We need a new heavyweight for the arena season and I'd like you to design it. It's a combat robot with a pneumatic flipping arm: drive in, get the points under the other robot, tip it over. We're building one this year. This job stops at the bare machine, because the armour comes later. The class limit is 100 kg, so keep the bare robot under 80. I've got about £2,500 for parts and outside work.

The points have to come down to within 5 mm of the floor, then carry 50 kg (one edge of a full-weight opponent) up to at least 450 mm within a second, without the robot falling on its nose. I want ten flips from one gas fill. It should do 2.3 m/s or better on a flat steel floor, with 24 V electrics and about 400 W of drive, and last 15 minutes. Expect hard knocks and being turned over. To fit the van and the pit bench it can't be more than 1,250 mm long, 850 wide, or 550 high with the arm down. The scrutineers must be able to kill the power and dump the gas by hand without tools, and to lock the arm for handling. If the radio drops out, everything has to stop. We charge between bouts without taking the batteries out.

We're a general engineering workshop with machine tools, welding, sheet work, woodwork, printers and a small moulding press. Our regular suppliers do castings, forgings, extrusions, profile cutting, heat treatment, coatings, circuit boards and the usual catalogue parts.

---

**What 50 kg at the points asks of the arm**

The payload weighs 490 N. On an arm that reaches 0.85 m from its hinge, it makes 490 × 0.85 = 417 N m when the points pass hinge height. The arm's own weight adds about 24, so the ram must give 440 N m. Three other cases count: the ram firing against points that are held down, a charge into a wall, and a landing upside down.

**Where the arm turns**

The arm could hinge at the front of the cage or near the tail. A front hinge 380 mm up, 80 mm ahead of the axle, gives a radius of about 520 mm. The points then swing out to 600 mm ahead of the axle as they rise. With the hinge 368 mm behind the axle and 259 mm up, the radius is 849 mm and the points never pass 482 mm. The shorter reach ahead of the axle leaves more margin against nosing over, so the hinge goes to the tail. The arm is bent twice, over the cage and down in front of it, which keeps it under the height limit. Its rear length rises at 43 degrees, so the lowered arm clears the top rear member by 7 mm. At 41.5 degrees less than 2 mm would be left, which a bending arm could close.

**A standard ram, and the stroke it has room for**

A 63 mm cylinder at 10 bar pushes 3,120 N, or 2,800 N after a tenth for friction. Its lever about the hinge stays between 212 and 238 mm, so the least moment is 2,800 × 0.212 = 594 N m. A 50 mm bore gives about 1,770 N and 410 N m in mid-lift, which is too little.

The 140 mm stroke turns the arm 35 degrees. At its end the barrel stands about 4 mm from the top rear member, so there is no room for more. This arm tips an opponent and does not throw it. Flow controls hold the rod to 350 mm/s, which protects the cylinder's end cushions. They throttle only outgoing gas, so the control board must keep the ram's front end charged before each flip, but only once the lock pin is out, as the ram would drag the arm down against it.

**Keeping the nose up**

Four driven wheels would resist nosing over, but another pair with its gearmotors adds 2 × 7.3 = 15 kg and uses up the mass allowance. Two wheels and a tail castor are enough if the nose has something to land on.

The centre of mass is an estimated 140 mm behind the axle. Beyond about 21 kg on the points, the nose dips 2 degrees onto two acetal shoes under the front bar, 8 mm off the floor. About the shoes' front edge, 232 mm ahead of the axle, the robot holds 65 × 0.372 = 24 kg m against 50 × 0.25 = 12.5 for the load. Acetal slides, so the robot can still push and turn.

**Arm, knee and hinge**

If the points are held while the ram fires, they feel 3,120 × 0.237 / 0.81 = 910 N. Just below the knee's gussets that bends the forearm with 910 × 0.29 = 264 N m. The cage's 25 × 2 tube in S235 would reach 215 MPa there, which leaves almost nothing for a knock. A 30 × 4 tube in S355 sees 90 MPa.

Two 5 mm gussets stiffen the knee and carry the rod's pin. That pin is a hardened sleeve clamped by an M12 bolt, so the bolt cannot pinch the rod eye. The prongs and their bar come off with two M8 bolts, as they take the most damage.

The hinge is a 25 mm ground C45 shaft in two greased bronze bushes. Half the ram's force at the collar groove, 1,560 N × 90 mm on a 21 mm core, gives about 155 MPa. A 10 mm shoulder screw through a boss in each tail strut holds the shaft.

**A cage that closes the ram's force**

The ram pushes its foot down and the hinge up, and the cage ties the two together. It is about 9 m of 25 × 25 × 2 S235 tube, some 13 kg. A 3 mm wall would add nearly 6 kg.

The cross member under the ram spans 365 mm. Taken as a simple beam it reaches 3,120 × 365 / 4 / 1,230 = 231 MPa, almost yield, so two short braces pass part of the thrust to its neighbours. The top front member is scalloped to let the rod eye down, and has a 2.5 mm wall. The wheels run inside the side rails, which take the knocks.

**Drive and batteries**

Two 200 W wheelchair gearmotors with matching 318 mm wheels suit the power and a small budget; special gearboxes for one robot would not. At 158 rpm they give 2.6 m/s. Peak torque of 40 N m a side makes 500 N at the floor, more than the tyres can grip at a friction of 0.8.

The controllers are limited to 45 A each. Six sealed 12 V 7 Ah batteries sit in two boxes, three in parallel in each, so each battery gives at most 30 A. The boxes are in series for 24 V. Lead-acid is heavy at 13 kg but cheap, and the mass limit allows it.

**Gas, wiring and stopping**

A 9 oz carbon dioxide bottle feeds a 10 bar regulator, a 0.8 litre buffer and a 5/3 valve. A full cycle uses about 18 g and the first fill of the buffer 17, so 255 g gives about 13 flips.

A removable key cuts the drives and lets the valve vent both ends of the ram. A knob shuts the bottle, and a slide valve on the left front strut then dumps the buffer. A 10 mm pin through the knee gussets and a lug on the cage locks the arm. The receiver's failsafe is set to stop on every channel, and the control board drops every output if its pulses cease.

The speed controllers' heavy wires pass through a drilled beech block on the electronics deck. The contactors' studs are dead with the key out, but with the key in, a dropped spanner could arc across them. A soft insulating boot therefore covers each stud with its nut and lugs. The model leaves out lugs and boots alike. The two hoses to the ram have slack for its swing.

**Making one robot**

With a single robot, no mould, die or pattern pays for itself. Tubes are sawn and welded; plates, brackets and boxes are laser-cut and bent where needed. Pins, bushes and bosses are turned. Holes that must line up across the cage or the arm are finished after welding, since weld distortion would spoil them.

**Assembly and service**

The cage is welded from the base ring upward, then painted. Castor, switchgear, drives and gas bottle follow. The left battery box and the deck go in before the ram, and the right box after it. Then come the arm, its tip, the buffer, valves and hoses. Each box is closed on the bench and charged in place through its own socket.

**Check against the brief**

- Mass under 80 kg: likely, at an estimated 65 to 70 kg before the arm is made heavier; to be weighed with the new arm.
- Length 1,250: met, 1,136 mm locked and 1,167 in mid-lift. Width 850: met, 744. Height 550: met, 496 locked and 480 lowered.
- Points within 5 mm of the floor: 4 mm on unloaded tyres; to be tested with the robot standing, as the tyres squash. If the points drag, half a turn of the rod eye on its thread lifts them 2.6 mm.
- 50 kg to 450 mm: met, about 499 mm with the nose dipped.
- Within a second: to be tested. Empty it takes 140 / 350 = 0.4 s; loaded, an estimated 0.8 s. The buffer alone falls to about 6 bar and the top of the lift needs 7, so the regulator must keep up. Its flow is to be worked out before release, and a larger buffer fitted if it falls short.
- Not nosing over: met for a steady load; a fast kick is to be tested.
- Ten flips: met by calculation, about 13.
- 2.3 m/s: met, 2.6. 24 V and 400 W: met.
- 15 minutes: met, 5.5 Ah of 21 at rated torque.
- Power off and arm lock: met. Gas dump: met for the ram and buffer; the bottle is shut by its knob and stays full. With the knob left open, the slide valve empties it too, in a time to be tested. Radio loss: provided for, to be tested.
- Charging in place: met, through each box's socket.
- Knocks and turning over: not met for a wall charge; a landing on the knee is still to be worked out, and then tested with the other knocks. Upside down it cannot drive, as the cage and arm stand higher than the tyres. Is surviving that enough, or must it right itself, which needs a longer arm swing or rounded armour?
- £2,500: not costed; parts and outside work must be priced before anything is ordered. Wheelchair drives, a catalogue cylinder, lead-acid batteries and mild steel tube serve it.

Weak spots: the forearm yields at about 2.7 kN of head-on push at the prongs, and stopping the robot from full speed within 50 mm takes 4.4 kN bare, or 6.8 kN with armour up to 100 kg, so a wall charge would bend it. With armour it would also put some 6 to 8 kN on the hinge, whose shaft is worked out for the ram's 3.1. Before release, the whole arm down to its foot angle must be made heavy enough for 6.8 kN, with the knee, the hinge shaft and its screws, the ram's foot and the added weight worked out to match. A deeper tube must also stay clear of the top rear member, over which there is 7 mm to spare. The model doesn't have this change yet: it still has the lighter arm, with its knee, hinge and ram's foot to match. The valve's lead loops low outside the frame and needs the armour's cover. The battery boxes are not made for a quick swap. The rear cross member is drilled for the boxes' screws and relies on its welded ends under a full-pressure shot. The stress at those holes must be worked out before release, and the wall thickened if it nears yield; the shot itself is then to be tested.

design.py (build123d, millimetres) builds the pieces and their assembly, and ends with product, the parts list, where each made piece names the folder of its shop programs. Its other words: bodies: what moves as one, the first standing still; joins: how the copies of a body hold; joints: a tree, each at 0 in the pose drawn; after: joints that move first; holds_by: the pair that keeps a setting, or hand, or load; loose: taken away before the rest moves; stops: copies that meet at the end of a range; loops: pins that close a linkage; rolls: how it runs on the floor; cables: drawn only; order: each copy with the way it comes from, and how far; show: about six seconds of the product at work; along: threaded on before the wire is fixed; bends: pressed aside as the other moves; yearly: how many are made in a year; spec: the ratings, loads, sizes and flows of such a product; drives: what moves each axis; tools: tool points with their payload. Part 1 of 3:

FILE: design.py
"""A two-wheeled combat robot with a pneumatic flipping arm, without its armour.

+x is forward, +y the robot's left, and the origin lies on the floor under the axle.
"""
import math

from build123d import *


X, Y, Z = Vector(1, 0, 0), Vector(0, 1, 0), Vector(0, 0, 1)
SIDES = (-1, 1)  # right, left
ON_BASE = (Align.CENTER, Align.CENTER, Align.MIN)
CLEAR = {3: 3.4, 4: 4.5, 5: 5.5, 6: 6.6, 8: 9}  # clearance holes
PITCH = {3: 0.5, 4: 0.7, 5: 0.8, 6: 1, 8: 1.25, 10: 1.5, 12: 1.75}

# ---- Cage
TUBE, TUBE_R = 25, 3
TUBE_WALL, TOP_FRONT_WALL = 2, 2.5
HALF = TUBE / 2
CORNER = HALF - TUBE_R  # centres of a tube's corner radii
GROUND_GAP = 50
BASE_Z, BASE_TOP = GROUND_GAP + HALF, GROUND_GAP + TUBE
TAIL_X, TAIL_Y = -673.5, 37  # corners of the base ring, on the tubes' centre lines
SIDE_REAR_X, SIDE_FRONT_X, SIDE_Y = -275, 105, 359.5
NOSE_X, NOSE_Y = 207.5, 276
REAR_CROSS_X, INNER_Y = -251, 195
KEEL_END_X = -505
CAGE_HEIGHT = 380
TOP_Z, TOP_Y, TOP_REAR_X, TOP_FRONT_X = CAGE_HEIGHT - HALF, 214.5, -198, 80.5
UPRIGHT_FOOT_X, UPRIGHT_HEAD_X = -194, -181
STRUT_FOOT_X, STRUT_HEAD_X = 188, 72
TAIL_STRUT_DROP, TAIL_FOOT_X, TAIL_FOOT_Y = 2, -654, 38
PLATE, PLATE_R = 3, 3  # light plates and their corners
TAPPED_PLATE = 5  # one diameter of thread for M5
TAIL_TOP = BASE_TOP + TAPPED_PLATE
TAIL_PLATE_OUTLINE = [(-682, 40), (-559, 140), (-468, 140)]  # left half
SKID_Y, SKID_X, SKID_GAP, SHOE_T, SHOE_R = 43, 242, 8, 15, 10  # under the buffer bottle; the nose dips 2 degrees onto the shoes
SKID_SCREWS = [(x, 32) for x in (207, 229)]

# ---- Wheels and their drives
TYRE_D, TYRE_W, BEAD_D, TRACK = 318, 57, 203, 560
AXLE_Z = TYRE_D / 2
TREAD_GROOVES, TREAD_BLOCKS, SIDEWALL_RIB_D = (-11, 0, 11), 72, 232
RIM_D, RIM_W, RIM_WELL_D, HUB_D, SPOKES, SPOKE_W = 210, 42, 156, 72, 7, 15
HUB_IN, HUB_OUT = 17, 19  # hub faces from the wheel's middle
WHEEL_WASHER_D, WHEEL_WASHER_T = 26, 5
SHAFT_D, SHAFT_SEAT = 20, 33  # wheelchair output shaft
KEY, KEY_L, KEY_DEPTH = 6, 25, 3.5  # DIN 6885 A 6 x 6
GEARBOX_Y, GEARBOX_W, PILOT_D = 238, 70, 42  # mounting face
GEARBOX_X, GEARBOX_Z = (-44, 66), (-68, 43)  # about the axle
GEARBOX_SCREWS = [(x, z) for x in (-30, 30) for z in (-50, 28)]
MOTOR_X, MOTOR_Y, MOTOR_D, MOTOR_L = 34, 205, 64, 123
BRACKET_T, BRACKET_R, BRACKET_W, BRACKET_H, BRACKET_CORNER = 5, 6, 160, 128, 10
WEB_X, WEB_H = 71, 110  # a web each side of the gearbox
PILOT_HOLE = PILOT_D + 0.5
BRACKET_FOOT = GEARBOX_Y + BRACKET_T - (INNER_Y - HALF + 5)
CASTOR_X, CASTOR_WHEEL_D, CASTOR_TRAIL, CASTOR_HOLES, CASTOR_T = -615, 50, 22, 38, 3
CASTOR_SCREWS = [(CASTOR_X + i * CASTOR_HOLES / 2, j * CASTOR_HOLES / 2) for i in SIDES for j in SIDES]

# ---- Arm
ARM_TUBE, ARM_R = 30, 5
ARM_WALL = 4
HINGE_X = -368  # on the tail struts' centre lines
REAR_ARM_L, REAR_ARM_RISE, UPPER_ARM_L, UPPER_ARM_RISE, FOREARM_FALL, WRIST_Z = 221.5, 43, 330.5, 12, 65.5, 90  # the lowered arm clears the top rear member by 7
HINGE_SHAFT_D, HINGE_SHAFT_L, HINGE_PLAY = 25, 255, 0.2
HINGE_BOLT, HINGE_BOLT_D, HINGE_BOLT_L, HINGE_BOLT_THREAD = 8, 10, 60, 13  # shoulder screw ISO 7379 10 x 60, M8, class 12.9
HINGE_SOCKET, HINGE_TAP, HINGE_DRILL, SHIM_T = 21, 36, 41, 0.5  # depths in the shaft's ends
COLLAR_GROOVE_D, COLLAR_GROOVE_W = 21, 8.4  # the collars' screws stand in these
STRUT_BOSS_HOLE, STRUT_BOSS_D, STRUT_BOSS_L = 16, 15.8, 40
BOSS_D, BOSS_L, COPE_START = 40, 104, 14
NIPPLE_Y, NIPPLE_RISE = 27, 60
COLLAR_D, COLLAR_W = 40, 16  # DIN 705 A 25
ROD_PIN = Vector(92, 0, 435)
EYE_W = 25
LUG_T, LUG_R = 5, 17
GUSSET_LAP, GUSSET_FOOT_X, GUSSET_FOOT_Z = 76, (74, 104), 399
REST_PAD, REST_PAD_X = (14, 7, 6), 83  # the lowered arm squeezes it by a fifth
LOCK_PIN = Vector(123, 0, 412)  # holds the arm as drawn, with its prongs clear of the floor
LOCK_PIN_D, LOCK_HOLE, LOCK_SLOT, LOCK_GRIP, LOCK_LUG_T, LOCK_LUG_R, KNEE_NUT_ROOM = 10, 10.5, 13, 50, 8, 14, 14
ANGLE, ANGLE_T, ANGLE_L, TIP_X = 40, 6, 84, 318
TIP_T, TIP_W, TIP_BOTTOM, TIP_H = 5, 176, 27, 70
TIP_BOLT_Y, TIP_BOLT_Z = 28, 69
PRONG_L, PRONG_H, PRONG_Y, PRONG_Z, PRONG_LAND = 127, 62, 77, 30, 1
LIP_W = 17
ARM_PLATE_FRONT_X, ARM_PLATE_Z = 246, (280, 346)
ARM_PLATE_SLOT, ARM_PLATE_SLOT_AT = (16, 5), (221, 311)
ARM_PLATE_SCREW, ARM_PLATE_SCREW_Z = 3, (296, 330)
PIN_D, PIVOT_BOLT, PIVOT_HOLE = 16, 12, 12.5
PIN_PLAY = 0.1  # half of it is lost when a bush is pressed in
FOOT_PIN_D, CLIP_GROOVE_D, CLIP_GROOVE_W, CLIP_T, PIN_END = 16, 12, 1.35, 1.3, 4  # grooves for DIN 6799 12
BUSH_PRESS, BUSH_FLANGE_T, KNEE_SEAT, HINGE_SEAT = 0.06, 2, 20, 30
KNEE_BUSH, HINGE_BUSH = (PIN_D, KNEE_SEAT, 12, 24), (HINGE_SHAFT_D, HINGE_SEAT, 20, 36)  # bore, seat, length, flange
LEAD_IN = 0.5

# ---- Ram: ISO 15552 with tie rods, 63 bore
RAM_FOOT = Vector(-179, 0, 115)
RAM_BORE, RAM_ROD_D, RAM_SQUARE, RAM_CAP = 63, 20, 75, 32
RAM_TUBE_D, TIE_ROD_D, TIE_RODS = 69, 8, 56.5
RAM_STROKE = 140  # ends with the barrel just short of the top rear member
RAM_OUT = 7.5  # with the arm locked; right in, the rod sets the prongs' points 4 above the floor
RAM_REAR, RAM_FLANGE, RAM_EYE_W, RAM_EYE_D = 32, 11, 40, 32  # MP4 rear eye
RAM_FRONT = RAM_REAR + 121 + RAM_STROKE
RAM_GLAND_D, RAM_GLAND_L, RAM_SHOULDER = 45, 29, 37
ROD_THREAD, ROD_PITCH, ROD_THREAD_L = 16, 1.5, 32
RAM_PORTS = (RAM_REAR + RAM_CAP / 2, RAM_FRONT - RAM_CAP / 2)
ROD_EYE_L, ROD_EYE_D, ROD_EYE_HEAD_D, ROD_EYE_NECK, ROD_EYE_END, ROD_EYE_CHAMFER = 72, 28, 35, 22, 15, 6
ROD_EYE_TAP, ROD_EYE_DRILL = 27, 33
SCALLOP_D = ROD_EYE_D + 4  # in the top front member, under the rod eye
FOOT_GAP = RAM_EYE_W + 1
PORT_D, RAM_PORT_D, PORT_PITCH, PORT_DEPTH = 13.16, 16.66, 1.337, 9  # G1/4 and G3/8
PASSAGE, CUSHION_D = 6, 26

# ---- Battery boxes
BATTERY = (151, 94, 65)  # 12 V 7 Ah, lying on its side
POLE_X, POLE_ZS, POLE_D, POLE_H = 60, (14.5, 50.5), 12, 2  # M5 insert terminals
BUS_W, BUS_T, BUS_END = 12, 2, 8
BOX_L, BOX_W, BOX_X, BOX_Y = 461, 116, -214, 103
SHEET, SHEET_R, BOX_LIP, LID_SKIRT, LID_PLAY = 2, 2, 18, 16, 0.5
FLOOR_PAD, LID_PAD, LID_SQUEEZE, SPACER_H, LINER = 5, 3, 1, 20, 1
BOX_H = SHEET + FLOOR_PAD + BATTERY[2] + LID_PAD - LID_SQUEEZE
LID_L, LID_W = BOX_L + 2 * BOX_LIP, BOX_W + 2 * (LID_PLAY + SHEET + SHEET_R)
LID_TOP = BASE_TOP + BOX_H + SHEET
BATTERY_Y = SHEET + (BATTERY[1] - BOX_W) / 2
BATTERY_XS = [k * BATTERY[0] for k in (-1, 0, 1)]
BATTERY_Z = SHEET + FLOOR_PAD + BATTERY[2] / 2
CHANNEL = (BATTERY_Y + BATTERY[1] / 2, BOX_W / 2 - SHEET)  # between the batteries' poles and the inner wall
SPACER_XS, LINER_XS = (-130, 225), (-175, 225)
PLUG, PLUG_L, PLUG_NOSE, SOCKET_L, PLUG_POLES = (16, 37), 33, 15, 48, 16  # keyed two-pole battery connector
PLUG_Y, PLUG_PLAY = CHANNEL[1] - PLUG[0] / 2, 0.5
SOCKET_SCREWS = [(24 - BOX_L / 2, BATTERY_Z + j * 9.5) for j in SIDES]  # bought with a nylon patch, as liquid thread lock cracks the polycarbonate housing
BOX_SCREW_Y, BOX_SCREW_ACCESS = 32, 11
BOX_SCREWS = [(x - BOX_X, j * BOX_SCREW_Y) for x in (REAR_CROSS_X, 0) for j in SIDES]
LID_SCREWS = [(i * (BOX_L / 2 + 10), j * 28) for i in SIDES for j in SIDES]
CLINCH = {5: (6.4, 8.7, 2), 6: (8.7, 11, 4)}  # shank, body, height

# ---- Electronics deck
MOUNT_D, MOUNT_H = 15, 20
DECK_Z = LID_TOP + MOUNT_H
DECK_TOP = DECK_Z + PLATE
DECK_OUTLINE = [(-352, 48), (-84, 48), (-84, 228), (-262, 228), (-262, 166), (-352, 166)]
DECK_MOUNTS = [(x, BOX_Y + j * 34) for x in (-342, -94) for j in SIDES]
LOOM_X, LOOM_Y, LOOM_BLOCK = -307, 106, (50, 112, 36)
LOOM_HEAVY_D, LOOM_HEAVY_Z, LOOM_LIGHT_D, LOOM_LIGHT_Z = 6.5, 12, 5, 26
LOOM_LIGHT_YS = (-39, -21, 15, 27, 39)
LOOM_SCREW_XS, LOOM_PILOT, LOOM_PILOT_DEPTH = (-12, 12), 3, 18
CONTROLLER_X, CONTROLLER_Y, CONTROLLER = -227, 27, (90, 50)
CONTROLLER_TERMINALS, CONTROLLER_SCREW_XS = (-18, -6, 6, 18), (-30, 30)
LOOM_HEAVY_YS = [j * CONTROLLER_Y + y for j in SIDES for y in CONTROLLER_TERMINALS]
BOARD_AT, BOARD, BOARD_T, BOARD_R = (-176, 112), (70, 110), 1.6, 2
STANDOFF_D, STANDOFF_L = 4.2, 10
BOARD_HOLES = [(x, y) for x in (5, BOARD[0] - 5) for y in (5, BOARD[1] - 5)]
BOARD_SOCKETS = {"right reverse": (7, 19), "left reverse": (7, 34), "contactor": (7, 46), "valve": (7, 59),
                 "lamp": (7, 74), "supply": (7, 88), "receiver": (45, 103), "right speed": (35, 7), "left speed": (49, 7)}
RECEIVER_AT, RECEIVER, RECEIVER_PAD = (-228, 200), (47, 32, 16), 5
PACK_X, PACK_L, PACK_CELL_D, PACK_BAND_XS = -160, 215, 23, (-115, 1)
BAND_T, BAND_W = 0.5, 12
TIE_T, TIE_W, TIE_XS = 1.2, 4.8, (-215, -120)  # cable ties on the left inner rail
STRUT_TIE_X, TIE_TAIL = -568, 20  # on the left tail strut
MAIN, HEAVY, FEED = 8, 5.5, 2  # silicone wire of 16, 6 and 0.75 mm2
LIGHT, SIGNAL, HOSE = 4, 1.3, 8  # flex of two or three 0.22 mm2 cores, one such core, polyurethane hose
TIE_PITCH, RIBBON_PITCH = HEAVY + 0.5, 2

# ---- Switchgear in the tail
REVERSER_X, REVERSER_Y, REVERSER, REVERSER_EARS = -520, 105, (70, 44, 32), 86
REVERSER_STUDS = [(x, 11) for x in (-24, -8, 8, 24)]
CONTACTOR_X, CONTACTOR, CONTACTOR_EARS, CONTACTOR_STUDS = -562, (36, 44, 32), 60, [(0, -12), (0, 12)]
FUSE_X, FUSE_Y, FUSE, FUSE_EARS, FUSE_STUD_Y = -527, 28, (24, 50, 32), 66, 16  # under its cover
POST_X, POST_Y, POST, POST_EARS = -527, -44, (24, 24, 32), 40  # under its cover
EAR_T, STUD_L, LUG_GAP = 3, 12, 2

# ---- Link, power lamp and the board's fuse, on a tab that laps the left upright's inner face
LINK_UP, LINK_INSET, LINK_X, LINK_HOLE, LINK_EARS = 195, HALF + PLATE, 37, 22, 52
LINK_TAB = ((-4, 61), (-64, 64))
LAMP_Y, LAMP_THREAD, LAMP_L, BOARD_FUSE_L = 50, 12, 22, 32

# ---- Gas system
BOTTLE_D = 66
BUFFER_Y, BUFFER_DOME, BUFFER_LIFT, BUFFER_BANDS = (-186, 100), 28, 4, (-115, 30)
GAS_X, GAS_LIFT, GAS_BANDS = (-246, -432), 14, (-300, -380)
SADDLE_W, SADDLE_CUP, SADDLE_BESIDE = 44, 7, 16
VALVE_X, VALVE_Y, VALVE = -263, -249, (46, 88, 45)
VALVE_PORT_Z, VALVE_PORTS, VALVE_SILENCER = 25, (31, 11, -9), -30
VALVE_SCREWS = [(-12, -33), (-12, 33)]
COIL_Y, COIL_Z = -21, 28
DUMP_DOWN, DUMP_OUT, DUMP_AHEAD = 95, 43, 14  # along and off the left front strut
DUMP_THREAD, DUMP_TAB_L, DUMP_SLEEVE_L, DUMP_TRAVEL = 14, 44, 38, 8
CONNECTOR_AT, CONNECTOR_D, CONNECTOR_L = (-420, -112), 9, 70


# ---- Places that follow from the sizes
def slope(degrees):
    """The unit vector that points forward and rises at that angle."""
    return Vector(math.cos(math.radians(degrees)), 0, math.sin(math.radians(degrees)))


def at(origin, x_dir=X, z_dir=Z):
    return Location(Plane(Vector(origin), x_dir, z_dir))


def upright_plate(y):
    """For a plate that is drawn in x and z, and whose thickness runs from y toward the right."""
    return at((0, y, 0), X, -Y)


def left(v, side=-1):
    return Vector(v.X, side * v.Y, v.Z)


class Member:
    """A length of square tube from a to b, between two saw cuts with the normals start and end."""

    def __init__(self, a, b, start=None, end=None, up=Z):
        self.a, self.b = Vector(a), Vector(b)
        self.along = (self.b - self.a).normalized()
        self.up = (up - self.along * up.dot(self.along)).normalized()
        self.across = self.up.cross(self.along)
        self.length = (self.b - self.a).length
        self.place = at(self.a, self.along, self.up)
        self.cuts = [self.local(n or self.along) for n in (start, end)]

    def local(self, normal):
        n = Vector(normal.dot(self.along), normal.dot(self.across), normal.dot(self.up))
        return n if n.X > 0 else -n

    def both(self):
        """Right and left copy of a level tube: the right one is turned over."""
        return [at(left(self.a), left(self.along), -left(self.up)), self.place]

    def both_ends(self):
        """Right and left copy of a tube with parallel cuts: the right one is turned end for end."""
        return [at(left(self.b), -left(self.along), -left(self.up)), self.place]


def mitre(a, b, c):
    return (b - a).normalized() + (c - b).normalized()


RING = [Vector(x, y, BASE_Z) for x, y in ((TAIL_X, -TAIL_Y), (TAIL_X, TAIL_Y), (SIDE_REAR_X, SIDE_Y), (SIDE_FRONT_X, SIDE_Y), (NOSE_X, NOSE_Y), (NOSE_X, -NOSE_Y))]
RING = [left(RING[2]), *RING, left(RING[3])]
TAIL_BAR, LOWER_STRUT, SIDE_RAIL, CORNER_RAIL, FRONT_BAR = (Member(RING[k], RING[k + 1], mitre(*RING[k - 1:k + 2]), mitre(*RING[k:k + 3])) for k in range(1, 6))
REAR_CROSS = Member((REAR_CROSS_X, HALF - SIDE_Y, BASE_Z), (REAR_CROSS_X, SIDE_Y - HALF, BASE_Z))
INNER_RAIL = Member((REAR_CROSS_X + HALF, INNER_Y, BASE_Z), (NOSE_X - HALF, INNER_Y, BASE_Z))
AXLE_CROSS, FOOT_CROSS = (Member((x, HALF - INNER_Y, BASE_Z), (x, INNER_Y - HALF, BASE_Z)) for x in (0, RAM_FOOT.X))
KEEL = Member((KEEL_END_X, 0, BASE_Z), (REAR_CROSS_X - HALF, 0, BASE_Z))
REAR_BRACE, FRONT_BRACE = (Member((a + HALF, 0, BASE_Z), (b - HALF, 0, BASE_Z)) for a, b in ((REAR_CROSS_X, RAM_FOOT.X), (RAM_FOOT.X, 0)))  # spread the ram's thrust
TOP_RAIL = Member((TOP_REAR_X, TOP_Y, TOP_Z), (TOP_FRONT_X, TOP_Y, TOP_Z), None, X - Y)
TOP_FRONT = Member((TOP_FRONT_X, -TOP_Y, TOP_Z), (TOP_FRONT_X, TOP_Y, TOP_Z), X + Y, Y - X)
TOP_REAR = Member((TOP_REAR_X + HALF, HALF - TOP_Y, TOP_Z), (TOP_REAR_X + HALF, TOP_Y - HALF, TOP_Z))
UPRIGHT = Member((UPRIGHT_FOOT_X, SIDE_Y, BASE_TOP), (UPRIGHT_HEAD_X, TOP_Y, TOP_Z - HALF), Z, Z, X)
FRONT_STRUT = Member((STRUT_FOOT_X, INNER_Y, BASE_TOP), (STRUT_HEAD_X, TOP_Y, TOP_Z - HALF), Z, Z, X)
TAIL_FOOT, TAIL_HEAD = Vector(TAIL_FOOT_X, TAIL_FOOT_Y, TAIL_TOP), Vector(TOP_REAR_X, TOP_Y, TOP_Z - TAIL_STRUT_DROP)
BACK_UP = left(TAIL_HEAD - TAIL_FOOT, 0).normalized()  # up the robot's sloping back
BACK_OUT = BACK_UP.cross(Y)
TAIL_STRUTS = {s: Member(left(TAIL_FOOT, s), left(TAIL_HEAD, s), Z, X, BACK_OUT) for s in SIDES}
STRUT_HINGE = (HINGE_X - TAIL_FOOT_X) / TAIL_STRUTS[1].along.X  # along a tail strut
HINGE = left(TAIL_FOOT + TAIL_STRUTS[1].along * STRUT_HINGE, 0)

SHOULDER = HINGE + slope(REAR_ARM_RISE) * REAR_ARM_L
KNEE = SHOULDER + slope(UPPER_ARM_RISE) * UPPER_ARM_L
FOREARM_WAY = slope(-FOREARM_FALL)


def on_forearm(z):
    return KNEE + FOREARM_WAY * ((z - KNEE.Z) / FOREARM_WAY.Z)


SHOULDER_CUT, KNEE_CUT = mitre(HINGE, SHOULDER, KNEE), mitre(SHOULDER, KNEE, on_forearm(WRIST_Z))
REAR_ARM = Member(HINGE + slope(REAR_ARM_RISE) * COPE_START, SHOULDER, None, SHOULDER_CUT)
UPPER_ARM = Member(SHOULDER, KNEE, SHOULDER_CUT, KNEE_CUT)
FOREARM = Member(KNEE, on_forearm(WRIST_Z), KNEE_CUT, Z)
RAM_WAY, RAM_PINS = (ROD_PIN - RAM_FOOT).normalized(), (ROD_PIN - RAM_FOOT).length
RAM_UP = RAM_WAY.cross(Y)
PIN_GRIP, FOOT_PIN_GRIP = ARM_TUBE + 2 * LUG_T, FOOT_GAP + 2 * LUG_T + 0.4
FOOT_PIN_L = FOOT_PIN_GRIP + 2 * (CLIP_GROOVE_W + PIN_END)


def linkage_angles(pins):
    """The angles at the hinge and at the ram's foot, with the ram's pins so far apart."""
    post, crank = (HINGE - RAM_FOOT).length, (ROD_PIN - HINGE).length
    return [math.degrees(math.acos((post ** 2 + b ** 2 - c ** 2) / (2 * post * b))) for b, c in ((crank, pins), (pins, crank))]


def swing(extension):
    """The angles that arm and ram turn up by, when the rod runs out so far from where it is drawn."""
    (arm_drawn, ram_drawn), (arm, ram) = linkage_angles(RAM_PINS), linkage_angles(RAM_PINS + extension)
    return arm - arm_drawn, ram_drawn - ram


RAM_RANGE = [-RAM_OUT, RAM_STROKE - RAM_OUT]
ARM_RANGE, FOOT_RANGE = (list(ends) for ends in zip(*map(swing, RAM_RANGE)))
LOW_WAY = RAM_WAY.rotate(Axis.Y, -FOOT_RANGE[0])  # the ram, with the arm lowered
LOW_PIN = RAM_FOOT + LOW_WAY * (RAM_PINS - RAM_OUT)
SCALLOP_AT, SCALLOP_WAY = (TOP_FRONT.place.inverse() * Pos(LOW_PIN)).position, Vector(0, -LOW_WAY.X, LOW_WAY.Z)  # in that member's own axes
COLLAR_Y = BOSS_L / 2 + BUSH_FLANGE_T + HINGE_PLAY + COLLAR_W / 2
BOSS_GAP = HINGE_SHAFT_L + 2 * SHIM_T
BUFFER_Z, GAS_Z = (BASE_TOP + lift + BOTTLE_D / 2 for lift in (BUFFER_LIFT, GAS_LIFT))
REVERSER_SCREWS = [(REVERSER_X + i * REVERSER_EARS / 2, j * REVERSER_Y) for j in SIDES for i in SIDES]
CONTACTOR_SCREWS = [(CONTACTOR_X, j * CONTACTOR_EARS / 2) for j in SIDES]
FUSE_SCREWS = [(FUSE_X, FUSE_Y + j * FUSE_EARS / 2) for j in SIDES]
POST_SCREWS = [(POST_X, POST_Y + j * POST_EARS / 2) for j in SIDES]
SWITCHGEAR_SCREWS = REVERSER_SCREWS + CONTACTOR_SCREWS + FUSE_SCREWS + POST_SCREWS
LOOM_SCREWS = [(LOOM_X + x, LOOM_Y) for x in LOOM_SCREW_XS]
CONTROLLER_SCREWS = [(CONTROLLER_X + x, LOOM_Y + j * CONTROLLER_Y) for j in SIDES for x in CONTROLLER_SCREW_XS]
STANDOFFS = [(BOARD_AT[0] + x, BOARD_AT[1] + y) for x, y in BOARD_HOLES]
LID_STUDS = [(x - BOX_X, y - BOX_Y) for x, y in DECK_MOUNTS]
BOX_HOLES_ALONG = [s * BOX_Y + j * BOX_SCREW_Y for s in SIDES for j in SIDES]
ARM_PLATE_SCREWS = [(on_forearm(z).X, z) for z in ARM_PLATE_SCREW_Z]
FOREARM_TAPS = [(on_forearm(z) - KNEE).length for z in ARM_PLATE_SCREW_Z]
GUSSET_LOCK_HOLE = (LOCK_PIN.X - ROD_PIN.X, LOCK_PIN.Z - ROD_PIN.Z)
LINK_SCREWS = [(LINK_X, i * LINK_EARS / 2) for i in SIDES]


# ---- Features that many pieces share
def block(xs, ys, zs, radius=0, mode=Mode.ADD):
    """A box between those limits, with its upright edges rounded."""
    (x0, x1), (y0, y1), (z0, z1) = sorted(xs), sorted(ys), sorted(zs)
    with BuildSketch(Plane.XY.offset(z0)) as plan:
        with Locations(((x0 + x1) / 2, (y0 + y1) / 2)):
            RectangleRounded(x1 - x0, y1 - y0, radius) if radius else Rectangle(x1 - x0, y1 - y0)
    extrude(plan.sketch, z1 - z0, mode=mode)


def span(size, middle=0):
    return middle - size / 2, middle + size / 2


def rod(start, way, d, length, mode=Mode.ADD):
    with Locations(Plane(Vector(start), z_dir=way)):
        Cylinder(d / 2, length, align=ON_BASE, mode=mode)


def bore(start, way, d, length):
    rod(start, way, d, length, Mode.SUBTRACT)


def hexagon(start, way, flats, length, mode=Mode.ADD):
    with BuildSketch(Plane(Vector(start), z_dir=way)) as section:
        RegularPolygon(flats / 2, 6, major_radius=False)
    extrude(section.sketch, length, mode=mode)


def turned(profile, mode=Mode.ADD):
    """Revolves the (radius, z) points about z."""
    with BuildSketch(Plane.XZ) as section:
        Polygon(*profile, align=None)
    revolve(section.sketch, Axis.Z, mode=mode)


def tangents(circles, more=0):
    """The straight runs of a taut string round (x, y, radius) circles, which are given anticlockwise."""
    discs = [(Vector(x, y), r + more) for x, y, r in circles]
    runs = []
    for (a, ra), (b, rb) in zip(discs, discs[1:] + discs[:1]):
        out = (b - a).normalized().rotate(Axis.Z, -math.degrees(math.acos((ra - rb) / (b - a).length)))
        runs.append((a + out * ra, b + out * rb))
    return runs


def wrap(circles, more=0):
    runs = tangents(circles, more)
    with BuildSketch() as outline:
        with BuildLine():
            for (a, b), (c, _) in zip(runs, runs[1:] + runs[:1]):
                Line(a, b)
                TangentArc(b, c, tangent=b - a)
        make_face()
    return outline.sketch


def cut_plate(corners, radius, thickness, holes=()):
    """A flat plate with rounded corners; holes are (diameter, places)."""
    with BuildPart() as plate:
        with BuildSketch() as outline:
            Polygon(*corners, align=None)
            if radius:
                fillet(outline.vertices(), radius)
            for d, places in holes:
                with Locations(*places):
                    Circle(d / 2, mode=Mode.SUBTRACT)
        extrude(amount=thickness, dir=Z)
    return plate.part


def rectangle(xs, ys):
    return [(xs[0], ys[0]), (xs[1], ys[0]), (xs[1], ys[1]), (xs[0], ys[1])]


def sawn_tube(member, size=TUBE, wall=TUBE_WALL, radius=TUBE_R, holes=()):
    """Square tube along x between its two saw cuts; holes are (start, way, diameter, depth)."""
    with BuildPart() as tube:
        with BuildSketch(Plane.YZ.offset(-2 * size)):
            RectangleRounded(size, size, radius)
            RectangleRounded(size - 2 * wall, size - 2 * wall, radius - wall, mode=Mode.SUBTRACT)
        extrude(amount=member.length + 4 * size)
        split(bisect_by=Plane((0, 0, 0), z_dir=member.cuts[0]), keep=Keep.TOP)
        split(bisect_by=Plane((member.length, 0, 0), z_dir=member.cuts[1]), keep=Keep.BOTTOM)
        for hole in holes:
            bore(*hole)
    return tube.part


def box_holes(member):
    """Each screw's head passes the tube's bottom wall and bears under its top wall."""
    return [((member.length / 2 + y, 0, side * HALF), Z * -side, d, TUBE_WALL) for side, d in ((1, CLEAR[6]), (-1, BOX_SCREW_ACCESS)) for y in BOX_HOLES_ALONG]


# ---- Cage
def make_tail_bar():
    return sawn_tube(TAIL_BAR)


def make_lower_tail_strut():
    return sawn_tube(LOWER_STRUT)


def make_side_rail():
    return sawn_tube(SIDE_RAIL)


def make_corner_rail():
    return sawn_tube(CORNER_RAIL)


def make_front_bar():
    return sawn_tube(FRONT_BAR)


def make_rear_cross_member():
    return sawn_tube(REAR_CROSS, holes=box_holes(REAR_CROSS))


def make_inner_rail():
    return sawn_tube(INNER_RAIL)


def make_axle_cross_member():
    return sawn_tube(AXLE_CROSS, holes=box_holes(AXLE_CROSS))


def make_ram_cross_member():
    return sawn_tube(FOOT_CROSS)


def make_rear_ram_brace():
    return sawn_tube(REAR_BRACE)


def make_front_ram_brace():
    return sawn_tube(FRONT_BRACE)


def make_keel():
    return sawn_tube(KEEL)


def make_top_rail():
    return sawn_tube(TOP_RAIL)


def make_top_front_member():
    return sawn_tube(TOP_FRONT, wall=TOP_FRONT_WALL, holes=[(SCALLOP_AT, -SCALLOP_WAY, SCALLOP_D, ROD_EYE_L + TUBE)])


def make_top_rear_member():
    return sawn_tube(TOP_REAR)


def make_upright():
    return sawn_tube(UPRIGHT)


def make_front_strut():
    return sawn_tube(FRONT_STRUT)


def hinge_way(member):
    """The hinge's direction in a tail strut's own axes."""
    return Vector(member.along.Y, member.across.Y, 0)


def tail_strut(member):
    return sawn_tube(member, holes=[(X * STRUT_HINGE - hinge_way(member) * TUBE, hinge_way(member), STRUT_BOSS_HOLE, 2 * TUBE)])


def make_right_tail_strut():
    return tail_strut(TAIL_STRUTS[-1])


def make_left_tail_strut():
    return tail_strut(TAIL_STRUTS[1])


def make_strut_boss():
    """Seats a hinge bolt's shoulder in the tube; the pair is reamed in line after welding, and shims fill the gap to the shaft."""
    with BuildPart() as boss:
        rod((0, 0, 0), Z, STRUT_BOSS_D, STRUT_BOSS_L)
        chamfer(boss.edges().filter_by(GeomType.CIRCLE), LEAD_IN)
        bore((0, 0, 0), Z, HINGE_BOLT_D, STRUT_BOSS_L)
    return boss.part


# ---- Plates and brackets on the cage
def make_tail_plate():
    corners = [(x, -y) for x, y in TAIL_PLATE_OUTLINE] + TAIL_PLATE_OUTLINE[::-1]
    return cut_plate(corners, PLATE_R, TAPPED_PLATE, [(5, CASTOR_SCREWS + SWITCHGEAR_SCREWS)])


def make_motor_bracket():
    """An L: the foot lies on z = 0, and the leg's outer face is y = 0."""
    with BuildPart() as bracket:
        with BuildSketch(Plane.YZ) as section:
            Polygon((0, 0), (BRACKET_FOOT, 0), (BRACKET_FOOT, BRACKET_T), (BRACKET_T, BRACKET_T), (BRACKET_T, BRACKET_H), (0, BRACKET_H), align=None)
            fillet(section.vertices().sort_by_distance((BRACKET_T, BRACKET_T))[0], BRACKET_R)
            fillet(section.vertices().sort_by_distance((0, 0))[0], BRACKET_R + BRACKET_T)
        extrude(amount=BRACKET_W / 2, both=True)
        fillet(bracket.edges().filter_by(Axis.Y).group_by(Axis.Z)[-1], BRACKET_CORNER)
        bore((0, 0, AXLE_Z - BASE_TOP), Y, PILOT_HOLE, BRACKET_T)
        for x, z in GEARBOX_SCREWS:
            bore((x, 0, AXLE_Z - BASE_TOP + z), Y, CLEAR[8], BRACKET_T)
    return bracket.part


def make_bracket_web():
    """Stands in a motor bracket's inner corner, which is the origin; its own corner clears the bend."""
    reach, relief = BRACKET_FOOT - BRACKET_T - 3, BRACKET_R + 1
    return cut_plate([(relief, 0), (reach, 0), (reach, 12), (8, WEB_H), (0, WEB_H), (0, relief)], 1, BRACKET_T)


def make_skid_rib():
    """Welded under the front bar and up its front face."""
    rear, face, low = NOSE_X - HALF, NOSE_X + HALF, SKID_GAP + 14
    corners = [(rear, low), (SKID_X - 3, low), (SKID_X - 3, GROUND_GAP - 5), (face + 5, BASE_TOP - 5), (face, BASE_TOP - 5), (face, GROUND_GAP), (rear, GROUND_GAP)]
    return cut_plate(corners, 1, TAPPED_PLATE, [(5, SKID_SCREWS)])


def make_skid_shoe():
    """Bears under the front bar, and slides on the floor while the prongs carry an opponent."""
    with BuildPart() as shoe:
        with BuildSketch() as outline:
            Polygon(*rectangle((NOSE_X - HALF, SKID_X), (SKID_GAP, GROUND_GAP)), align=None)
            fillet(outline.vertices().group_by(Axis.Y)[0], SHOE_R)
            with Locations(*SKID_SCREWS):
                Circle(CLEAR[5] / 2, mode=Mode.SUBTRACT)
        extrude(amount=SHOE_T)
    return shoe.part


def make_lock_lug():
    """Stands on the top front member beside the knee; a hollow clears the knee's nut when the arm is lowered."""
    with BuildPart() as plate:
        extrude(wrap([(TOP_FRONT_X - CORNER, CAGE_HEIGHT + 1, 1), (TOP_FRONT_X + HALF, CAGE_HEIGHT + 1, 1), (LOCK_PIN.X, LOCK_PIN.Z, LOCK_LUG_R)]), LOCK_LUG_T, dir=Z)
        bore((LOW_PIN.X, LOW_PIN.Z, 0), Z, 2 * KNEE_NUT_ROOM, LOCK_LUG_T)
        with BuildSketch():
            with Locations((LOCK_PIN.X, LOCK_PIN.Z)):
                SlotOverall(LOCK_SLOT, LOCK_HOLE, rotation=(LOCK_PIN - HINGE).get_angle(X))  # toward the hinge, for the scatter of welding
        extrude(amount=LOCK_LUG_T, mode=Mode.SUBTRACT)
    return plate.part


def make_ram_lug():
    """Drawn about the ram's foot pin."""
    drop = RAM_FOOT.Z - BASE_TOP
    with BuildPart() as plate:
        extrude(wrap([(1 - HALF, 1 - drop, 1), (HALF - 1, 1 - drop, 1), (0, 0, LUG_R)]), LUG_T, dir=Z)
        bore((0, 0, 0), Z, FOOT_PIN_D, LUG_T)
    return plate.part


def saddle(lift):
    with BuildPart() as plate:
        with BuildSketch():
            Polygon((-HALF, 0), (HALF, 0), (SADDLE_W / 2, lift), (SADDLE_W / 2, lift + SADDLE_CUP), (-SADDLE_W / 2, lift + SADDLE_CUP), (-SADDLE_W / 2, lift), align=None)
            with Locations((0, lift + BOTTLE_D / 2)):
                Circle(BOTTLE_D / 2, mode=Mode.SUBTRACT)
        extrude(amount=PLATE)
    return plate.part


def make_buffer_saddle():
    return saddle(BUFFER_LIFT)


def make_gas_bottle_saddle():
    return saddle(GAS_LIFT)


def make_wheel_washer():
    return make_ring(CLEAR[8], WHEEL_WASHER_D, WHEEL_WASHER_T)


def make_valve_plate():
    return cut_plate(rectangle((-VALVE[0] / 2, VALVE[0] / 2 - 4), span(VALVE[1])), PLATE_R, TAPPED_PLATE, [(5, VALVE_SCREWS)])


def make_link_tab():
    """x runs rearward from the upright's centre line, and y up along it."""
    return cut_plate(rectangle(*LINK_TAB), PLATE_R, PLATE, [(LINK_HOLE + 0.5, [(LINK_X, 0)]), (CLEAR[5], LINK_SCREWS), (LAMP_THREAD + 0.2, [(LINK_X, j * LAMP_Y) for j in SIDES])])


def make_dump_valve_tab():
    return cut_plate(rectangle((-HALF, DUMP_AHEAD + 14), (-HALF - DUMP_TAB_L, -HALF)), 2, PLATE, [(DUMP_THREAD + 0.5, [(DUMP_AHEAD, -DUMP_OUT)])])


def make_rest_pad():
    return cut_plate(rectangle(span(REST_PAD[0]), span(REST_PAD[1])), 1.5, REST_PAD[2])


# ---- Arm
def make_hinge_shaft():
    """Each end has a bored socket for a hinge bolt's shoulder, with the thread behind it."""
    core, socket = (HINGE_BOLT - PITCH[HINGE_BOLT]) / 2, HINGE_BOLT_D / 2
    hole = [(0, 0), (socket + LEAD_IN, 0), (socket, LEAD_IN), (socket, HINGE_SOCKET), (HINGE_BOLT / 2, HINGE_SOCKET), (HINGE_BOLT / 2, HINGE_TAP), (core, HINGE_TAP), (core, HINGE_DRILL),
            (0, HINGE_DRILL + core / math.tan(math.radians(70)))]
    with BuildPart() as shaft:
        rod((0, 0, 0), Z, HINGE_SHAFT_D - PIN_PLAY, HINGE_SHAFT_L)
        chamfer(shaft.edges().filter_by(GeomType.CIRCLE), 2 * LEAD_IN)
        turned(hole, Mode.SUBTRACT)
        turned([(r, HINGE_SHAFT_L - z) for r, z in hole], Mode.SUBTRACT)
        for side in SIDES:
            turned(rectangle((COLLAR_GROOVE_D / 2, HINGE_SHAFT_D), span(COLLAR_GROOVE_W, HINGE_SHAFT_L / 2 + side * COLLAR_Y)), Mode.SUBTRACT)
    return shaft.part


def make_hinge_boss():
    """Along z about its middle, bored through for both bushes, with the grease nipple's hole toward +x."""
    seat, end = HINGE_SEAT / 2, BOSS_L / 2
    half = [(BOSS_D / 2, end), (seat + LEAD_IN, end), (seat, end - LEAD_IN)]
    with BuildPart() as boss:
        turned(half + [(r, -z) for r, z in half[::-1]])
        bore((0, 0, NIPPLE_Y), X, 6, BOSS_D)
    return boss.part


def make_rear_arm():
    """Coped to the hinge boss."""
    return sawn_tube(REAR_ARM, ARM_TUBE, ARM_WALL, ARM_R, [((-COPE_START, -ARM_TUBE, 0), Y, BOSS_D, 2 * ARM_TUBE)])


def make_upper_arm():
    return sawn_tube(UPPER_ARM, ARM_TUBE, ARM_WALL, ARM_R)


def make_forearm():
    return sawn_tube(FOREARM, ARM_TUBE, ARM_WALL, ARM_R, [((x, ARM_TUBE / 2, 0), -Y, ARM_PLATE_SCREW, ARM_WALL) for x in FOREARM_TAPS])


def make_knee_gusset():
    """Drawn about the rod pin; it laps both tubes, and its flat foot comes down on a rest pad."""
    rear, front = KNEE - UPPER_ARM.along * GUSSET_LAP, KNEE + FOREARM_WAY * GUSSET_LAP
    corners = [(GUSSET_FOOT_X[0], GUSSET_FOOT_Z), (GUSSET_FOOT_X[1], GUSSET_FOOT_Z)]
    corners += [(p.X, p.Z) for p in (front - FOREARM.up * 12, front + FOREARM.up * 7, KNEE + (FOREARM.up + UPPER_ARM.up) * 6, rear + UPPER_ARM.up * 7, rear - UPPER_ARM.up * 12)]
    return cut_plate([(x - ROD_PIN.X, z - ROD_PIN.Z) for x, z in corners], PLATE_R, LUG_T, [(PIVOT_HOLE, [(0, 0)]), (LOCK_HOLE, [GUSSET_LOCK_HOLE])])


def make_foot_angle():
    """Along x, with its heel on that axis; the bolts pass through the leg that stands along z."""
    with BuildPart() as angle:
        with BuildSketch(Plane.YZ):
            Polygon((0, 0), (ANGLE, 0), (ANGLE, ANGLE_T), (ANGLE_T, ANGLE_T), (ANGLE_T, ANGLE), (0, ANGLE), align=None)
        extrude(amount=ANGLE_L / 2, both=True)
        for side in SIDES:
            bore((side * TIP_BOLT_Y, 0, WRIST_Z - TIP_BOLT_Z), Y, CLEAR[8], ANGLE_T)
    return angle.part


def make_tip_bar():
    return cut_plate(rectangle(span(TIP_W), (0, TIP_H)), 2, TIP_T, [(CLEAR[8], [(s * TIP_BOLT_Y, TIP_BOLT_Z - TIP_BOTTOM) for s in SIDES])])


def make_tip_lip():
    return cut_plate(rectangle((0, LIP_W), span(2 * PRONG_Y - TIP_T)), 0, TIP_T)


def make_prong():
    return cut_plate([(0, 0), (PRONG_L, 0), (PRONG_L, PRONG_LAND), (0, PRONG_H)], 0, TIP_T)


def make_arm_plate():
    low, high = ARM_PLATE_Z
    corners = [(on_forearm(low).X - 12, low), (ARM_PLATE_FRONT_X, low), (ARM_PLATE_FRONT_X, high), (on_forearm(high).X - 12, high)]
    with BuildPart() as plate:
        add(cut_plate(corners, PLATE_R, PLATE, [(CLEAR[ARM_PLATE_SCREW], ARM_PLATE_SCREWS)]))
        with BuildSketch():
            with Locations(ARM_PLATE_SLOT_AT):
                SlotOverall(*ARM_PLATE_SLOT)
        extrude(amount=PLATE, mode=Mode.SUBTRACT)
    return plate.part


def flanged_bush(bore_d, seat, length, flange_d):
    inner, outer, flange = bore_d / 2, (seat + BUSH_PRESS) / 2, flange_d / 2
    with BuildPart() as bush:
        turned([(inner + LEAD_IN, -BUSH_FLANGE_T), (flange, -BUSH_FLANGE_T), (flange, 0), (outer, 0), (outer, length - LEAD_IN), (outer - LEAD_IN, length),
                (inner + LEAD_IN, length), (inner, length - LEAD_IN), (inner, LEAD_IN - BUSH_FLANGE_T)])
    return bush.part


def make_hinge_bush():
    return flanged_bush(*HINGE_BUSH)


def make_knee_bush():
    return flanged_bush(*KNEE_BUSH)


def make_pivot_sleeve():
    """The hollow pin that the bushes run on; its bolt clamps it between the gussets."""
    with BuildPart() as sleeve:
        rod((0, 0, 0), Z, PIN_D - PIN_PLAY, ARM_TUBE)
        chamfer(sleeve.edges().filter_by(GeomType.CIRCLE), LEAD_IN)
        bore((0, 0, 0), Z, PIVOT_HOLE, ARM_TUBE)
    return sleeve.part


def make_ram_pin():
    with BuildPart() as pin:
        rod((0, 0, 0), Z, FOOT_PIN_D - PIN_PLAY, FOOT_PIN_L)
        chamfer(pin.edges().filter_by(GeomType.CIRCLE), LEAD_IN)
        for z in (PIN_END, FOOT_PIN_L - PIN_END - CLIP_GROOVE_W):
            turned(rectangle((CLIP_GROOVE_D / 2, FOOT_PIN_D), (z, z + CLIP_GROOVE_W)), Mode.SUBTRACT)
    return pin.part


def make_rod_eye():
    """Along z, with the pin at the origin and along y."""
    shank, head, flare = ROD_EYE_D / 2, ROD_EYE_HEAD_D / 2, ROD_EYE_HEAD_D - ROD_EYE_D
    core = (ROD_THREAD - ROD_PITCH) / 2
    with BuildPart() as eye:
        turned([(0, -ROD_EYE_L), (shank - 1, -ROD_EYE_L), (shank, 1 - ROD_EYE_L), (shank, -ROD_EYE_NECK - flare), (head, -ROD_EYE_NECK),
                (head, ROD_EYE_END - ROD_EYE_CHAMFER), (head - ROD_EYE_CHAMFER, ROD_EYE_END), (0, ROD_EYE_END)])
        bore((0, 0, -ROD_EYE_L), Z, ROD_THREAD, ROD_EYE_TAP)
        turned([(0, -ROD_EYE_L), (core, -ROD_EYE_L), (core, ROD_EYE_DRILL - ROD_EYE_L), (0, ROD_EYE_DRILL - ROD_EYE_L + core / math.tan(math.radians(70)))], Mode.SUBTRACT)
        for side in SIDES:
            block(span(ROD_EYE_HEAD_D), (side * EYE_W / 2, side * head), (-ROD_EYE_L / 2, ROD_EYE_END), mode=Mode.SUBTRACT)
        bore((0, -head, 0), Y, KNEE_SEAT, ROD_EYE_HEAD_D)
        chamfer(eye.edges().filter_by(GeomType.CIRCLE).filter_by(lambda e: abs(e.radius - KNEE_SEAT / 2) < 0.01), LEAD_IN)
    return eye.part


# ---- Battery boxes
def folded(plane, outline, inner_corners, outer_corners, width):
    """Extrudes a sheet-metal section, with its bends rounded."""
    with BuildSketch(plane) as section:
        Polygon(*outline, *[(-u, v) for u, v in outline[::-1]], align=None)
        for corners, radius in ((inner_corners, SHEET_R), (outer_corners, SHEET_R + SHEET)):
            fillet([section.vertices().sort_by_distance((s * outline[k][0], outline[k][1]))[0] for k in corners for s in SIDES], radius)
    extrude(section.sketch, width / 2, both=True)


def make_battery_tray():
    """The right one: its socket lies against the wall toward +y, in a notch of the rear wall."""
    bend, w, end = SHEET_R + SHEET, BOX_W / 2, BOX_L / 2
    with BuildPart() as tray:
        folded(Plane.YZ, [(w, 0), (w, BOX_H), (w - SHEET, BOX_H), (w - SHEET, SHEET)], [3], [0], BOX_L - 2 * bend)
        folded(Plane.XZ, [(end, 0), (end, BOX_H - SHEET), (end + BOX_LIP, BOX_H - SHEET), (end + BOX_LIP, BOX_H), (end - SHEET, BOX_H), (end - SHEET, SHEET)],
               [1, 5], [0, 4], BOX_W - 2 * bend)
        for x, y in BOX_SCREWS:
            bore((x, y, 0), Z, CLINCH[6][0], SHEET)
        for x, y in LID_SCREWS:
            bore((x, y, BOX_H), -Z, CLINCH[5][0], SHEET)
        block((-end, SHEET - end), span(PLUG[0] + 2 * PLUG_PLAY, PLUG_Y), span(PLUG[1] + 2 * PLUG_PLAY, BATTERY_Z), mode=Mode.SUBTRACT)
        for x, z in SOCKET_SCREWS:
            bore((x, w, z), -Y, CLEAR[4], SHEET)
    return tray.part


def make_left_battery_tray():
    with BuildPart() as tray:
        add(make_battery_tray())
        mirror(about=Plane.XZ, mode=Mode.REPLACE)
    return tray.part


def lid(studs):
    """The underside of its top lies on z = 0."""
    w = LID_W / 2
    with BuildPart() as cover:
        folded(Plane.YZ, [(w - SHEET, 0), (w - SHEET, SHEET - LID_SKIRT), (w, SHEET - LID_SKIRT), (w, SHEET)], [0], [3], LID_L)
        for x, y in LID_SCREWS:
            bore((x, y, 0), Z, CLEAR[5], SHEET)
        for x, y in studs:
            bore((x, y, 0), Z, 5, SHEET)
    return cover.part


def make_right_lid():
    return lid([])


def make_left_lid():
    return lid(LID_STUDS)


def make_floor_pad():
    return cut_plate(rectangle(span(3 * BATTERY[0]), span(BOX_W - 2 * (SHEET + SHEET_R))), 2, FLOOR_PAD, [(16, BOX_SCREWS)])


def make_lid_pad():
    return cut_plate(rectangle(span(3 * BATTERY[0]), span(BATTERY[1] - 10)), 2, LID_PAD)


def make_end_pad():
    return cut_plate(rectangle(span(BATTERY[1] - 10), span(BATTERY[2] - 10)), 2, LID_PAD)


def make_battery_spacer():
    return cut_plate(rectangle(SPACER_XS, (CHANNEL[0], CHANNEL[1] - LINER)), 2, SPACER_H)


def make_wall_liner():
    """Keeps the bus bars' screws from the steel wall."""
    return cut_plate(rectangle(LINER_XS, span(BATTERY[2] - 2)), 2, LINER)


def make_bus_bar():
    """Joins like poles of a box's three batteries."""
    return cut_plate(rectangle(span(2 * (BATTERY[0] + BUS_END)), span(BUS_W)), 2, BUS_T, [(CLEAR[5], [(x, 0) for x in BATTERY_XS])])


# ---- Electronics deck
def make_deck():
    return cut_plate(DECK_OUTLINE, 5, PLATE, [(CLEAR[5], DECK_MOUNTS + CONTROLLER_SCREWS), (CLEAR[4], LOOM_SCREWS), (STANDOFF_D, STANDOFFS)])


def make_loom_block():
    width, length, height = LOOM_BLOCK
    with BuildPart() as wood:
        Box(width, length, height, align=ON_BASE)
        for ys, d, z in ((LOOM_HEAVY_YS, LOOM_HEAVY_D, LOOM_HEAVY_Z), (LOOM_LIGHT_YS, LOOM_LIGHT_D, LOOM_LIGHT_Z)):
            for y in ys:
                bore((-width / 2, y, z), X, d, width)
        for x in LOOM_SCREW_XS:
            bore((x, 0, 0), Z, LOOM_PILOT, LOOM_PILOT_DEPTH)
    return wood.part


def make_control_board():
    return cut_plate(rectangle((0, BOARD[0]), (0, BOARD[1])), BOARD_R, BOARD_T, [(3.2, BOARD_HOLES)])


def make_receiver_pad():
    return cut_plate(rectangle(span(RECEIVER[0] + 6), span(RECEIVER[1] + 6)), 3, RECEIVER_PAD)

# ---- Bought: wheels and drives. A wheel lies about z, which points outward.
def make_tyre():
    bead, flange, crown, w = BEAD_D / 2, RIM_D / 2, TYRE_D / 2, TYRE_W / 2
    seat = RIM_W / 2 - 3
    with BuildPart() as tyre:
        with BuildSketch(Plane.XZ):
            with BuildLine():
                Polyline((flange, -RIM_W / 2), (flange, -seat), (bead, -seat), (bead, seat), (flange, seat), (flange, RIM_W / 2))
                for side in SIDES:
                    ThreePointArc((flange, side * RIM_W / 2), (crown - 31, side * w), (crown - 7, side * (w - 8)))
                ThreePointArc((crown - 7, 8 - w), (crown, 0), (crown - 7, w - 8))
            make_face()
            with Locations(*[(crown - abs(z) / 5, z) for z in TREAD_GROOVES]):
                Rectangle(5, 2, mode=Mode.SUBTRACT)
            with Locations(*[(SIDEWALL_RIB_D / 2, side * (w - 3)) for side in SIDES]):
                Rectangle(2, 4)
        revolve(axis=Axis.Z)
        with Locations(*[(0, 0, side * (w - 4)) for side in SIDES]):
            with PolarLocations(crown - 2, TREAD_BLOCKS):
                Box(15, 2, 14, mode=Mode.SUBTRACT)
    return tyre.part


def make_rim():
    bead, flange, well, hub, w = BEAD_D / 2, RIM_D / 2, RIM_WELL_D / 2, HUB_D / 2, RIM_W / 2
    steps = [(bead, w - 3), (flange, w - 3), (flange, w), (bead - 3, w), (bead - 5, w - 6), (well + 11, w - 7), (well + 9, w - 12), (well, w - 14)]
    with BuildPart() as rim:
        with BuildSketch():
            Circle(well + 1)
            with BuildSketch(mode=Mode.SUBTRACT) as windows:
                Circle(well - 2)
                Circle(hub + 5, mode=Mode.SUBTRACT)
                with PolarLocations(flange / 2, SPOKES, 90):
                    Rectangle(flange, SPOKE_W, mode=Mode.SUBTRACT)
                fillet(windows.vertices(), 5)
        extrude(amount=5, both=True)
        turned(steps + [(r, -z) for r, z in steps[::-1]])
        turned([(0, -HUB_IN), (hub - 2, -HUB_IN), (hub, 2 - HUB_IN), (hub, HUB_OUT - 3), (hub - 3, HUB_OUT), (0, HUB_OUT)])
        with PolarLocations((hub + bead - 8) / 2, SPOKES, 90):
            Box(bead - hub - 2, 5, RIM_W - 14)
        rod((0, -well - 1, 0), (0, 1, 1), 6, 18)  # tyre valve
        bore((0, 0, -HUB_IN), Z, SHAFT_D, HUB_IN + HUB_OUT)
        block(span(KEY), (0, SHAFT_D / 2 + 2.8), (-HUB_IN, HUB_OUT), mode=Mode.SUBTRACT)
    return rim.part


SHAFT_SHOULDER = TRACK / 2 - HUB_IN - GEARBOX_Y  # out from the gearbox's face
KEY_Z = SHAFT_SHOULDER + SHAFT_SEAT / 2


def key_outline():
    with BuildSketch(Plane((0, SHAFT_D / 2 - KEY_DEPTH, KEY_Z), Z, Y)) as outline:
        SlotOverall(KEY_L, KEY)
    return outline.sketch


def make_output_shaft():
    end = SHAFT_SHOULDER + SHAFT_SEAT
    with BuildPart() as shaft:
        turned([(0, 10 - GEARBOX_W), (12.5, 10 - GEARBOX_W), (12.5, SHAFT_SHOULDER), (SHAFT_D / 2, SHAFT_SHOULDER), (SHAFT_D / 2, end - 1), (SHAFT_D / 2 - 1, end), (0, end)])
        extrude(key_outline(), KEY, mode=Mode.SUBTRACT)
        bore((0, 0, end), -Z, 8, 19)
    return shaft.part


def make_key():
    with BuildPart() as key:
        extrude(key_outline(), KEY)
    return key.part


def make_right_gearbox():
    """The mounting face lies on z = 0, with y up and the output shaft along z."""
    worm_wheel = (MOTOR_X - 30.35, -45)
    with BuildPart() as case:
        block(GEARBOX_X, GEARBOX_Z, (6 - GEARBOX_W, 0), 12)
        rod((0, 0, 0), Z, PILOT_D, BRACKET_T + 3)
        for (x, y), d in (((0, 0), 48), (worm_wheel, 34)):  # capped bearing bores
            rod((x, y, -GEARBOX_W), Z, d, 6)
            bore((x, y, -GEARBOX_W), Z, d - 8, 1.5)
        for x, y in ((-34, -58), (56, -58), (-34, 33), (56, 33)):  # cover screws
            hexagon((x, y, 6 - GEARBOX_W), -Z, 8, 3.5)
        rod((GEARBOX_X[0] + 20, GEARBOX_Z[1], -GEARBOX_W / 2), Y, 14, 10)  # freewheel spindle, locked in mesh
        bore((0, 0, 10 - GEARBOX_W - 0.5), Z, 25.1, GEARBOX_W)
        for x, y in GEARBOX_SCREWS:
            bore((x, y, 0), -Z, 8, 15)
    return case.part


def make_left_gearbox():
    with BuildPart() as case:
        add(make_right_gearbox())
        mirror(about=Plane.YZ, mode=Mode.REPLACE)
    return case.part


def make_motor():
    r = MOTOR_D / 2
    with BuildPart() as motor:
        turned([(0, 0), (r, 0), (r, 7), (r - 1, 7), (r - 1, MOTOR_L - 30), (r, MOTOR_L - 30), (r, MOTOR_L - 12), (r - 2, MOTOR_L - 12), (r - 2, MOTOR_L - 4), (r - 6, MOTOR_L), (0, MOTOR_L)])
        rod((0, -r - 4, MOTOR_L - 21), Y, 15, MOTOR_D + 8)  # brush caps
        block((-r - 6, 4 - r), span(18), (16, 28))  # lead outlet
    return motor.part


def make_castor_plate():
    with BuildPart() as plate:
        block(span(50), span(50), (-CASTOR_T, 0), 5)
        rod((0, 0, 0), -Z, 30, 8)
        rod((0, 0, -8), -Z, 10, 6.2)
        rod((0, 0, -14.2), -Z, 15, 2)
        for x, y in CASTOR_SCREWS:
            bore((x - CASTOR_X, y, 0), -Z, CLEAR[5], CASTOR_T)
    return plate.part


CASTOR_DROP = BASE_TOP - CASTOR_WHEEL_D / 2


def make_castor_fork():
    with BuildPart() as fork:
        rod((0, 0, -8.1), -Z, 38, 6)
        for side in SIDES:
            cheek = wrap([(-CASTOR_TRAIL, -CASTOR_DROP, 8), (10, -13, 3), (-10, -13, 3)])
            extrude(Plane((0, side * 11, 0), X, -Y) * cheek, CASTOR_T, dir=Y * side)
        rod((-CASTOR_TRAIL, -14, -CASTOR_DROP), Y, 8, 28)
        bore((0, 0, -8), -Z, 10.1, 7)
    return fork.part


def make_castor_wheel():
    with BuildPart() as wheel:
        Cylinder(CASTOR_WHEEL_D / 2, 21)
        fillet(wheel.edges().filter_by(GeomType.CIRCLE), 4)
        Hole(4.05)
    return wheel.part


# ---- Bought: the ram lies along x from its foot pin, with its ports toward -z
def ram_section(start, length, corner):
    with BuildSketch(Plane.YZ.offset(start)) as section:
        RectangleRounded(RAM_SQUARE, RAM_SQUARE, corner)
    extrude(section.sketch, length)


def ram_port_drillings(x, inward):
    bore((x, 0, -RAM_SQUARE / 2), Z, RAM_PORT_D, PORT_DEPTH)
    bore((x, 0, -RAM_SQUARE / 2), Z, PASSAGE, RAM_SQUARE / 2)
    bore(X * x - inward * PASSAGE, inward, CUSHION_D, RAM_CAP / 2 + PASSAGE)


PISTON_START = RAM_REAR + RAM_CAP
PISTON_L = 47


def make_ram_barrel():
    with BuildPart() as barrel:
        ram_section(RAM_REAR, RAM_CAP, 5)
        ram_section(RAM_REAR - RAM_FLANGE, RAM_FLANGE, 8)
        for y, z, d in [(0, 0, RAM_TUBE_D), *[(y, z, TIE_ROD_D) for y in span(TIE_RODS) for z in span(TIE_RODS)]]:
            rod((PISTON_START, y, z), X, d, RAM_FRONT - RAM_CAP - PISTON_START)
        rod((0, -RAM_EYE_W / 2, 0), Y, RAM_EYE_D, RAM_EYE_W)
        block((0, RAM_REAR), span(RAM_EYE_W), span(RAM_EYE_D))
        bore((0, -RAM_EYE_W / 2, 0), Y, FOOT_PIN_D, RAM_EYE_W)
        bore((PISTON_START, 0, 0), X, RAM_BORE, RAM_STROKE + PISTON_L)
        bore((PISTON_START, 0, 0), X, RAM_ROD_D + 0.1, RAM_FRONT)
        ram_port_drillings(RAM_PORTS[0], X)
    return barrel.part


def make_ram_head():
    with BuildPart() as head:
        ram_section(RAM_FRONT - RAM_CAP, RAM_CAP, 5)
        bore((RAM_FRONT, 0, 0), -X, RAM_ROD_D + 0.1, RAM_CAP)
        ram_port_drillings(RAM_PORTS[1], -X)
        for y in span(TIE_RODS):
            block(span(10, RAM_PORTS[1]), (math.copysign(RAM_SQUARE / 2 - 3, y), math.copysign(RAM_SQUARE, y)), span(30), mode=Mode.SUBTRACT)
            for z in span(TIE_RODS):  # tie rod nuts
                bore((RAM_FRONT, y, z), -X, 13, 3)
                hexagon((RAM_FRONT - 3, y, z), -X, 8, 5, Mode.SUBTRACT)
    return head.part


def make_ram_gland():
    with BuildPart() as gland:
        rod((RAM_FRONT, 0, 0), X, RAM_GLAND_D, RAM_GLAND_L)
        chamfer(gland.edges().group_by(Axis.X)[-1], 3)
        bore((RAM_FRONT, 0, 0), X, RAM_ROD_D + 0.1, RAM_GLAND_L)
    return gland.part


ROD_END = RAM_FRONT + RAM_SHOULDER


def make_ram_rod():
    with BuildPart() as piston:
        rod((PISTON_START, 0, 0), X, RAM_BORE - 0.1, PISTON_L)
        rod((PISTON_START, 0, 0), X, RAM_ROD_D, ROD_END - PISTON_START)
        rod((ROD_END, 0, 0), X, ROD_THREAD, ROD_THREAD_L)
    return piston.part


# ---- Bought: gas system. Fittings stand on z = 0 with their thread below.
def port_thread(d=PORT_D):
    rod((0, 0, 0), -Z, d, PORT_DEPTH - 2)


def passages(height, arm=0, outlets=()):
    """Up through the thread, and out toward +x at each outlet's height."""
    bore((0, 0, -PORT_DEPTH), Z, PASSAGE + 1, PORT_DEPTH + height)
    for z in outlets:
        bore((0, 0, z), X, PASSAGE, arm)


ELBOW_H, ELBOW_L, FITTING_L = 14, 24, 20
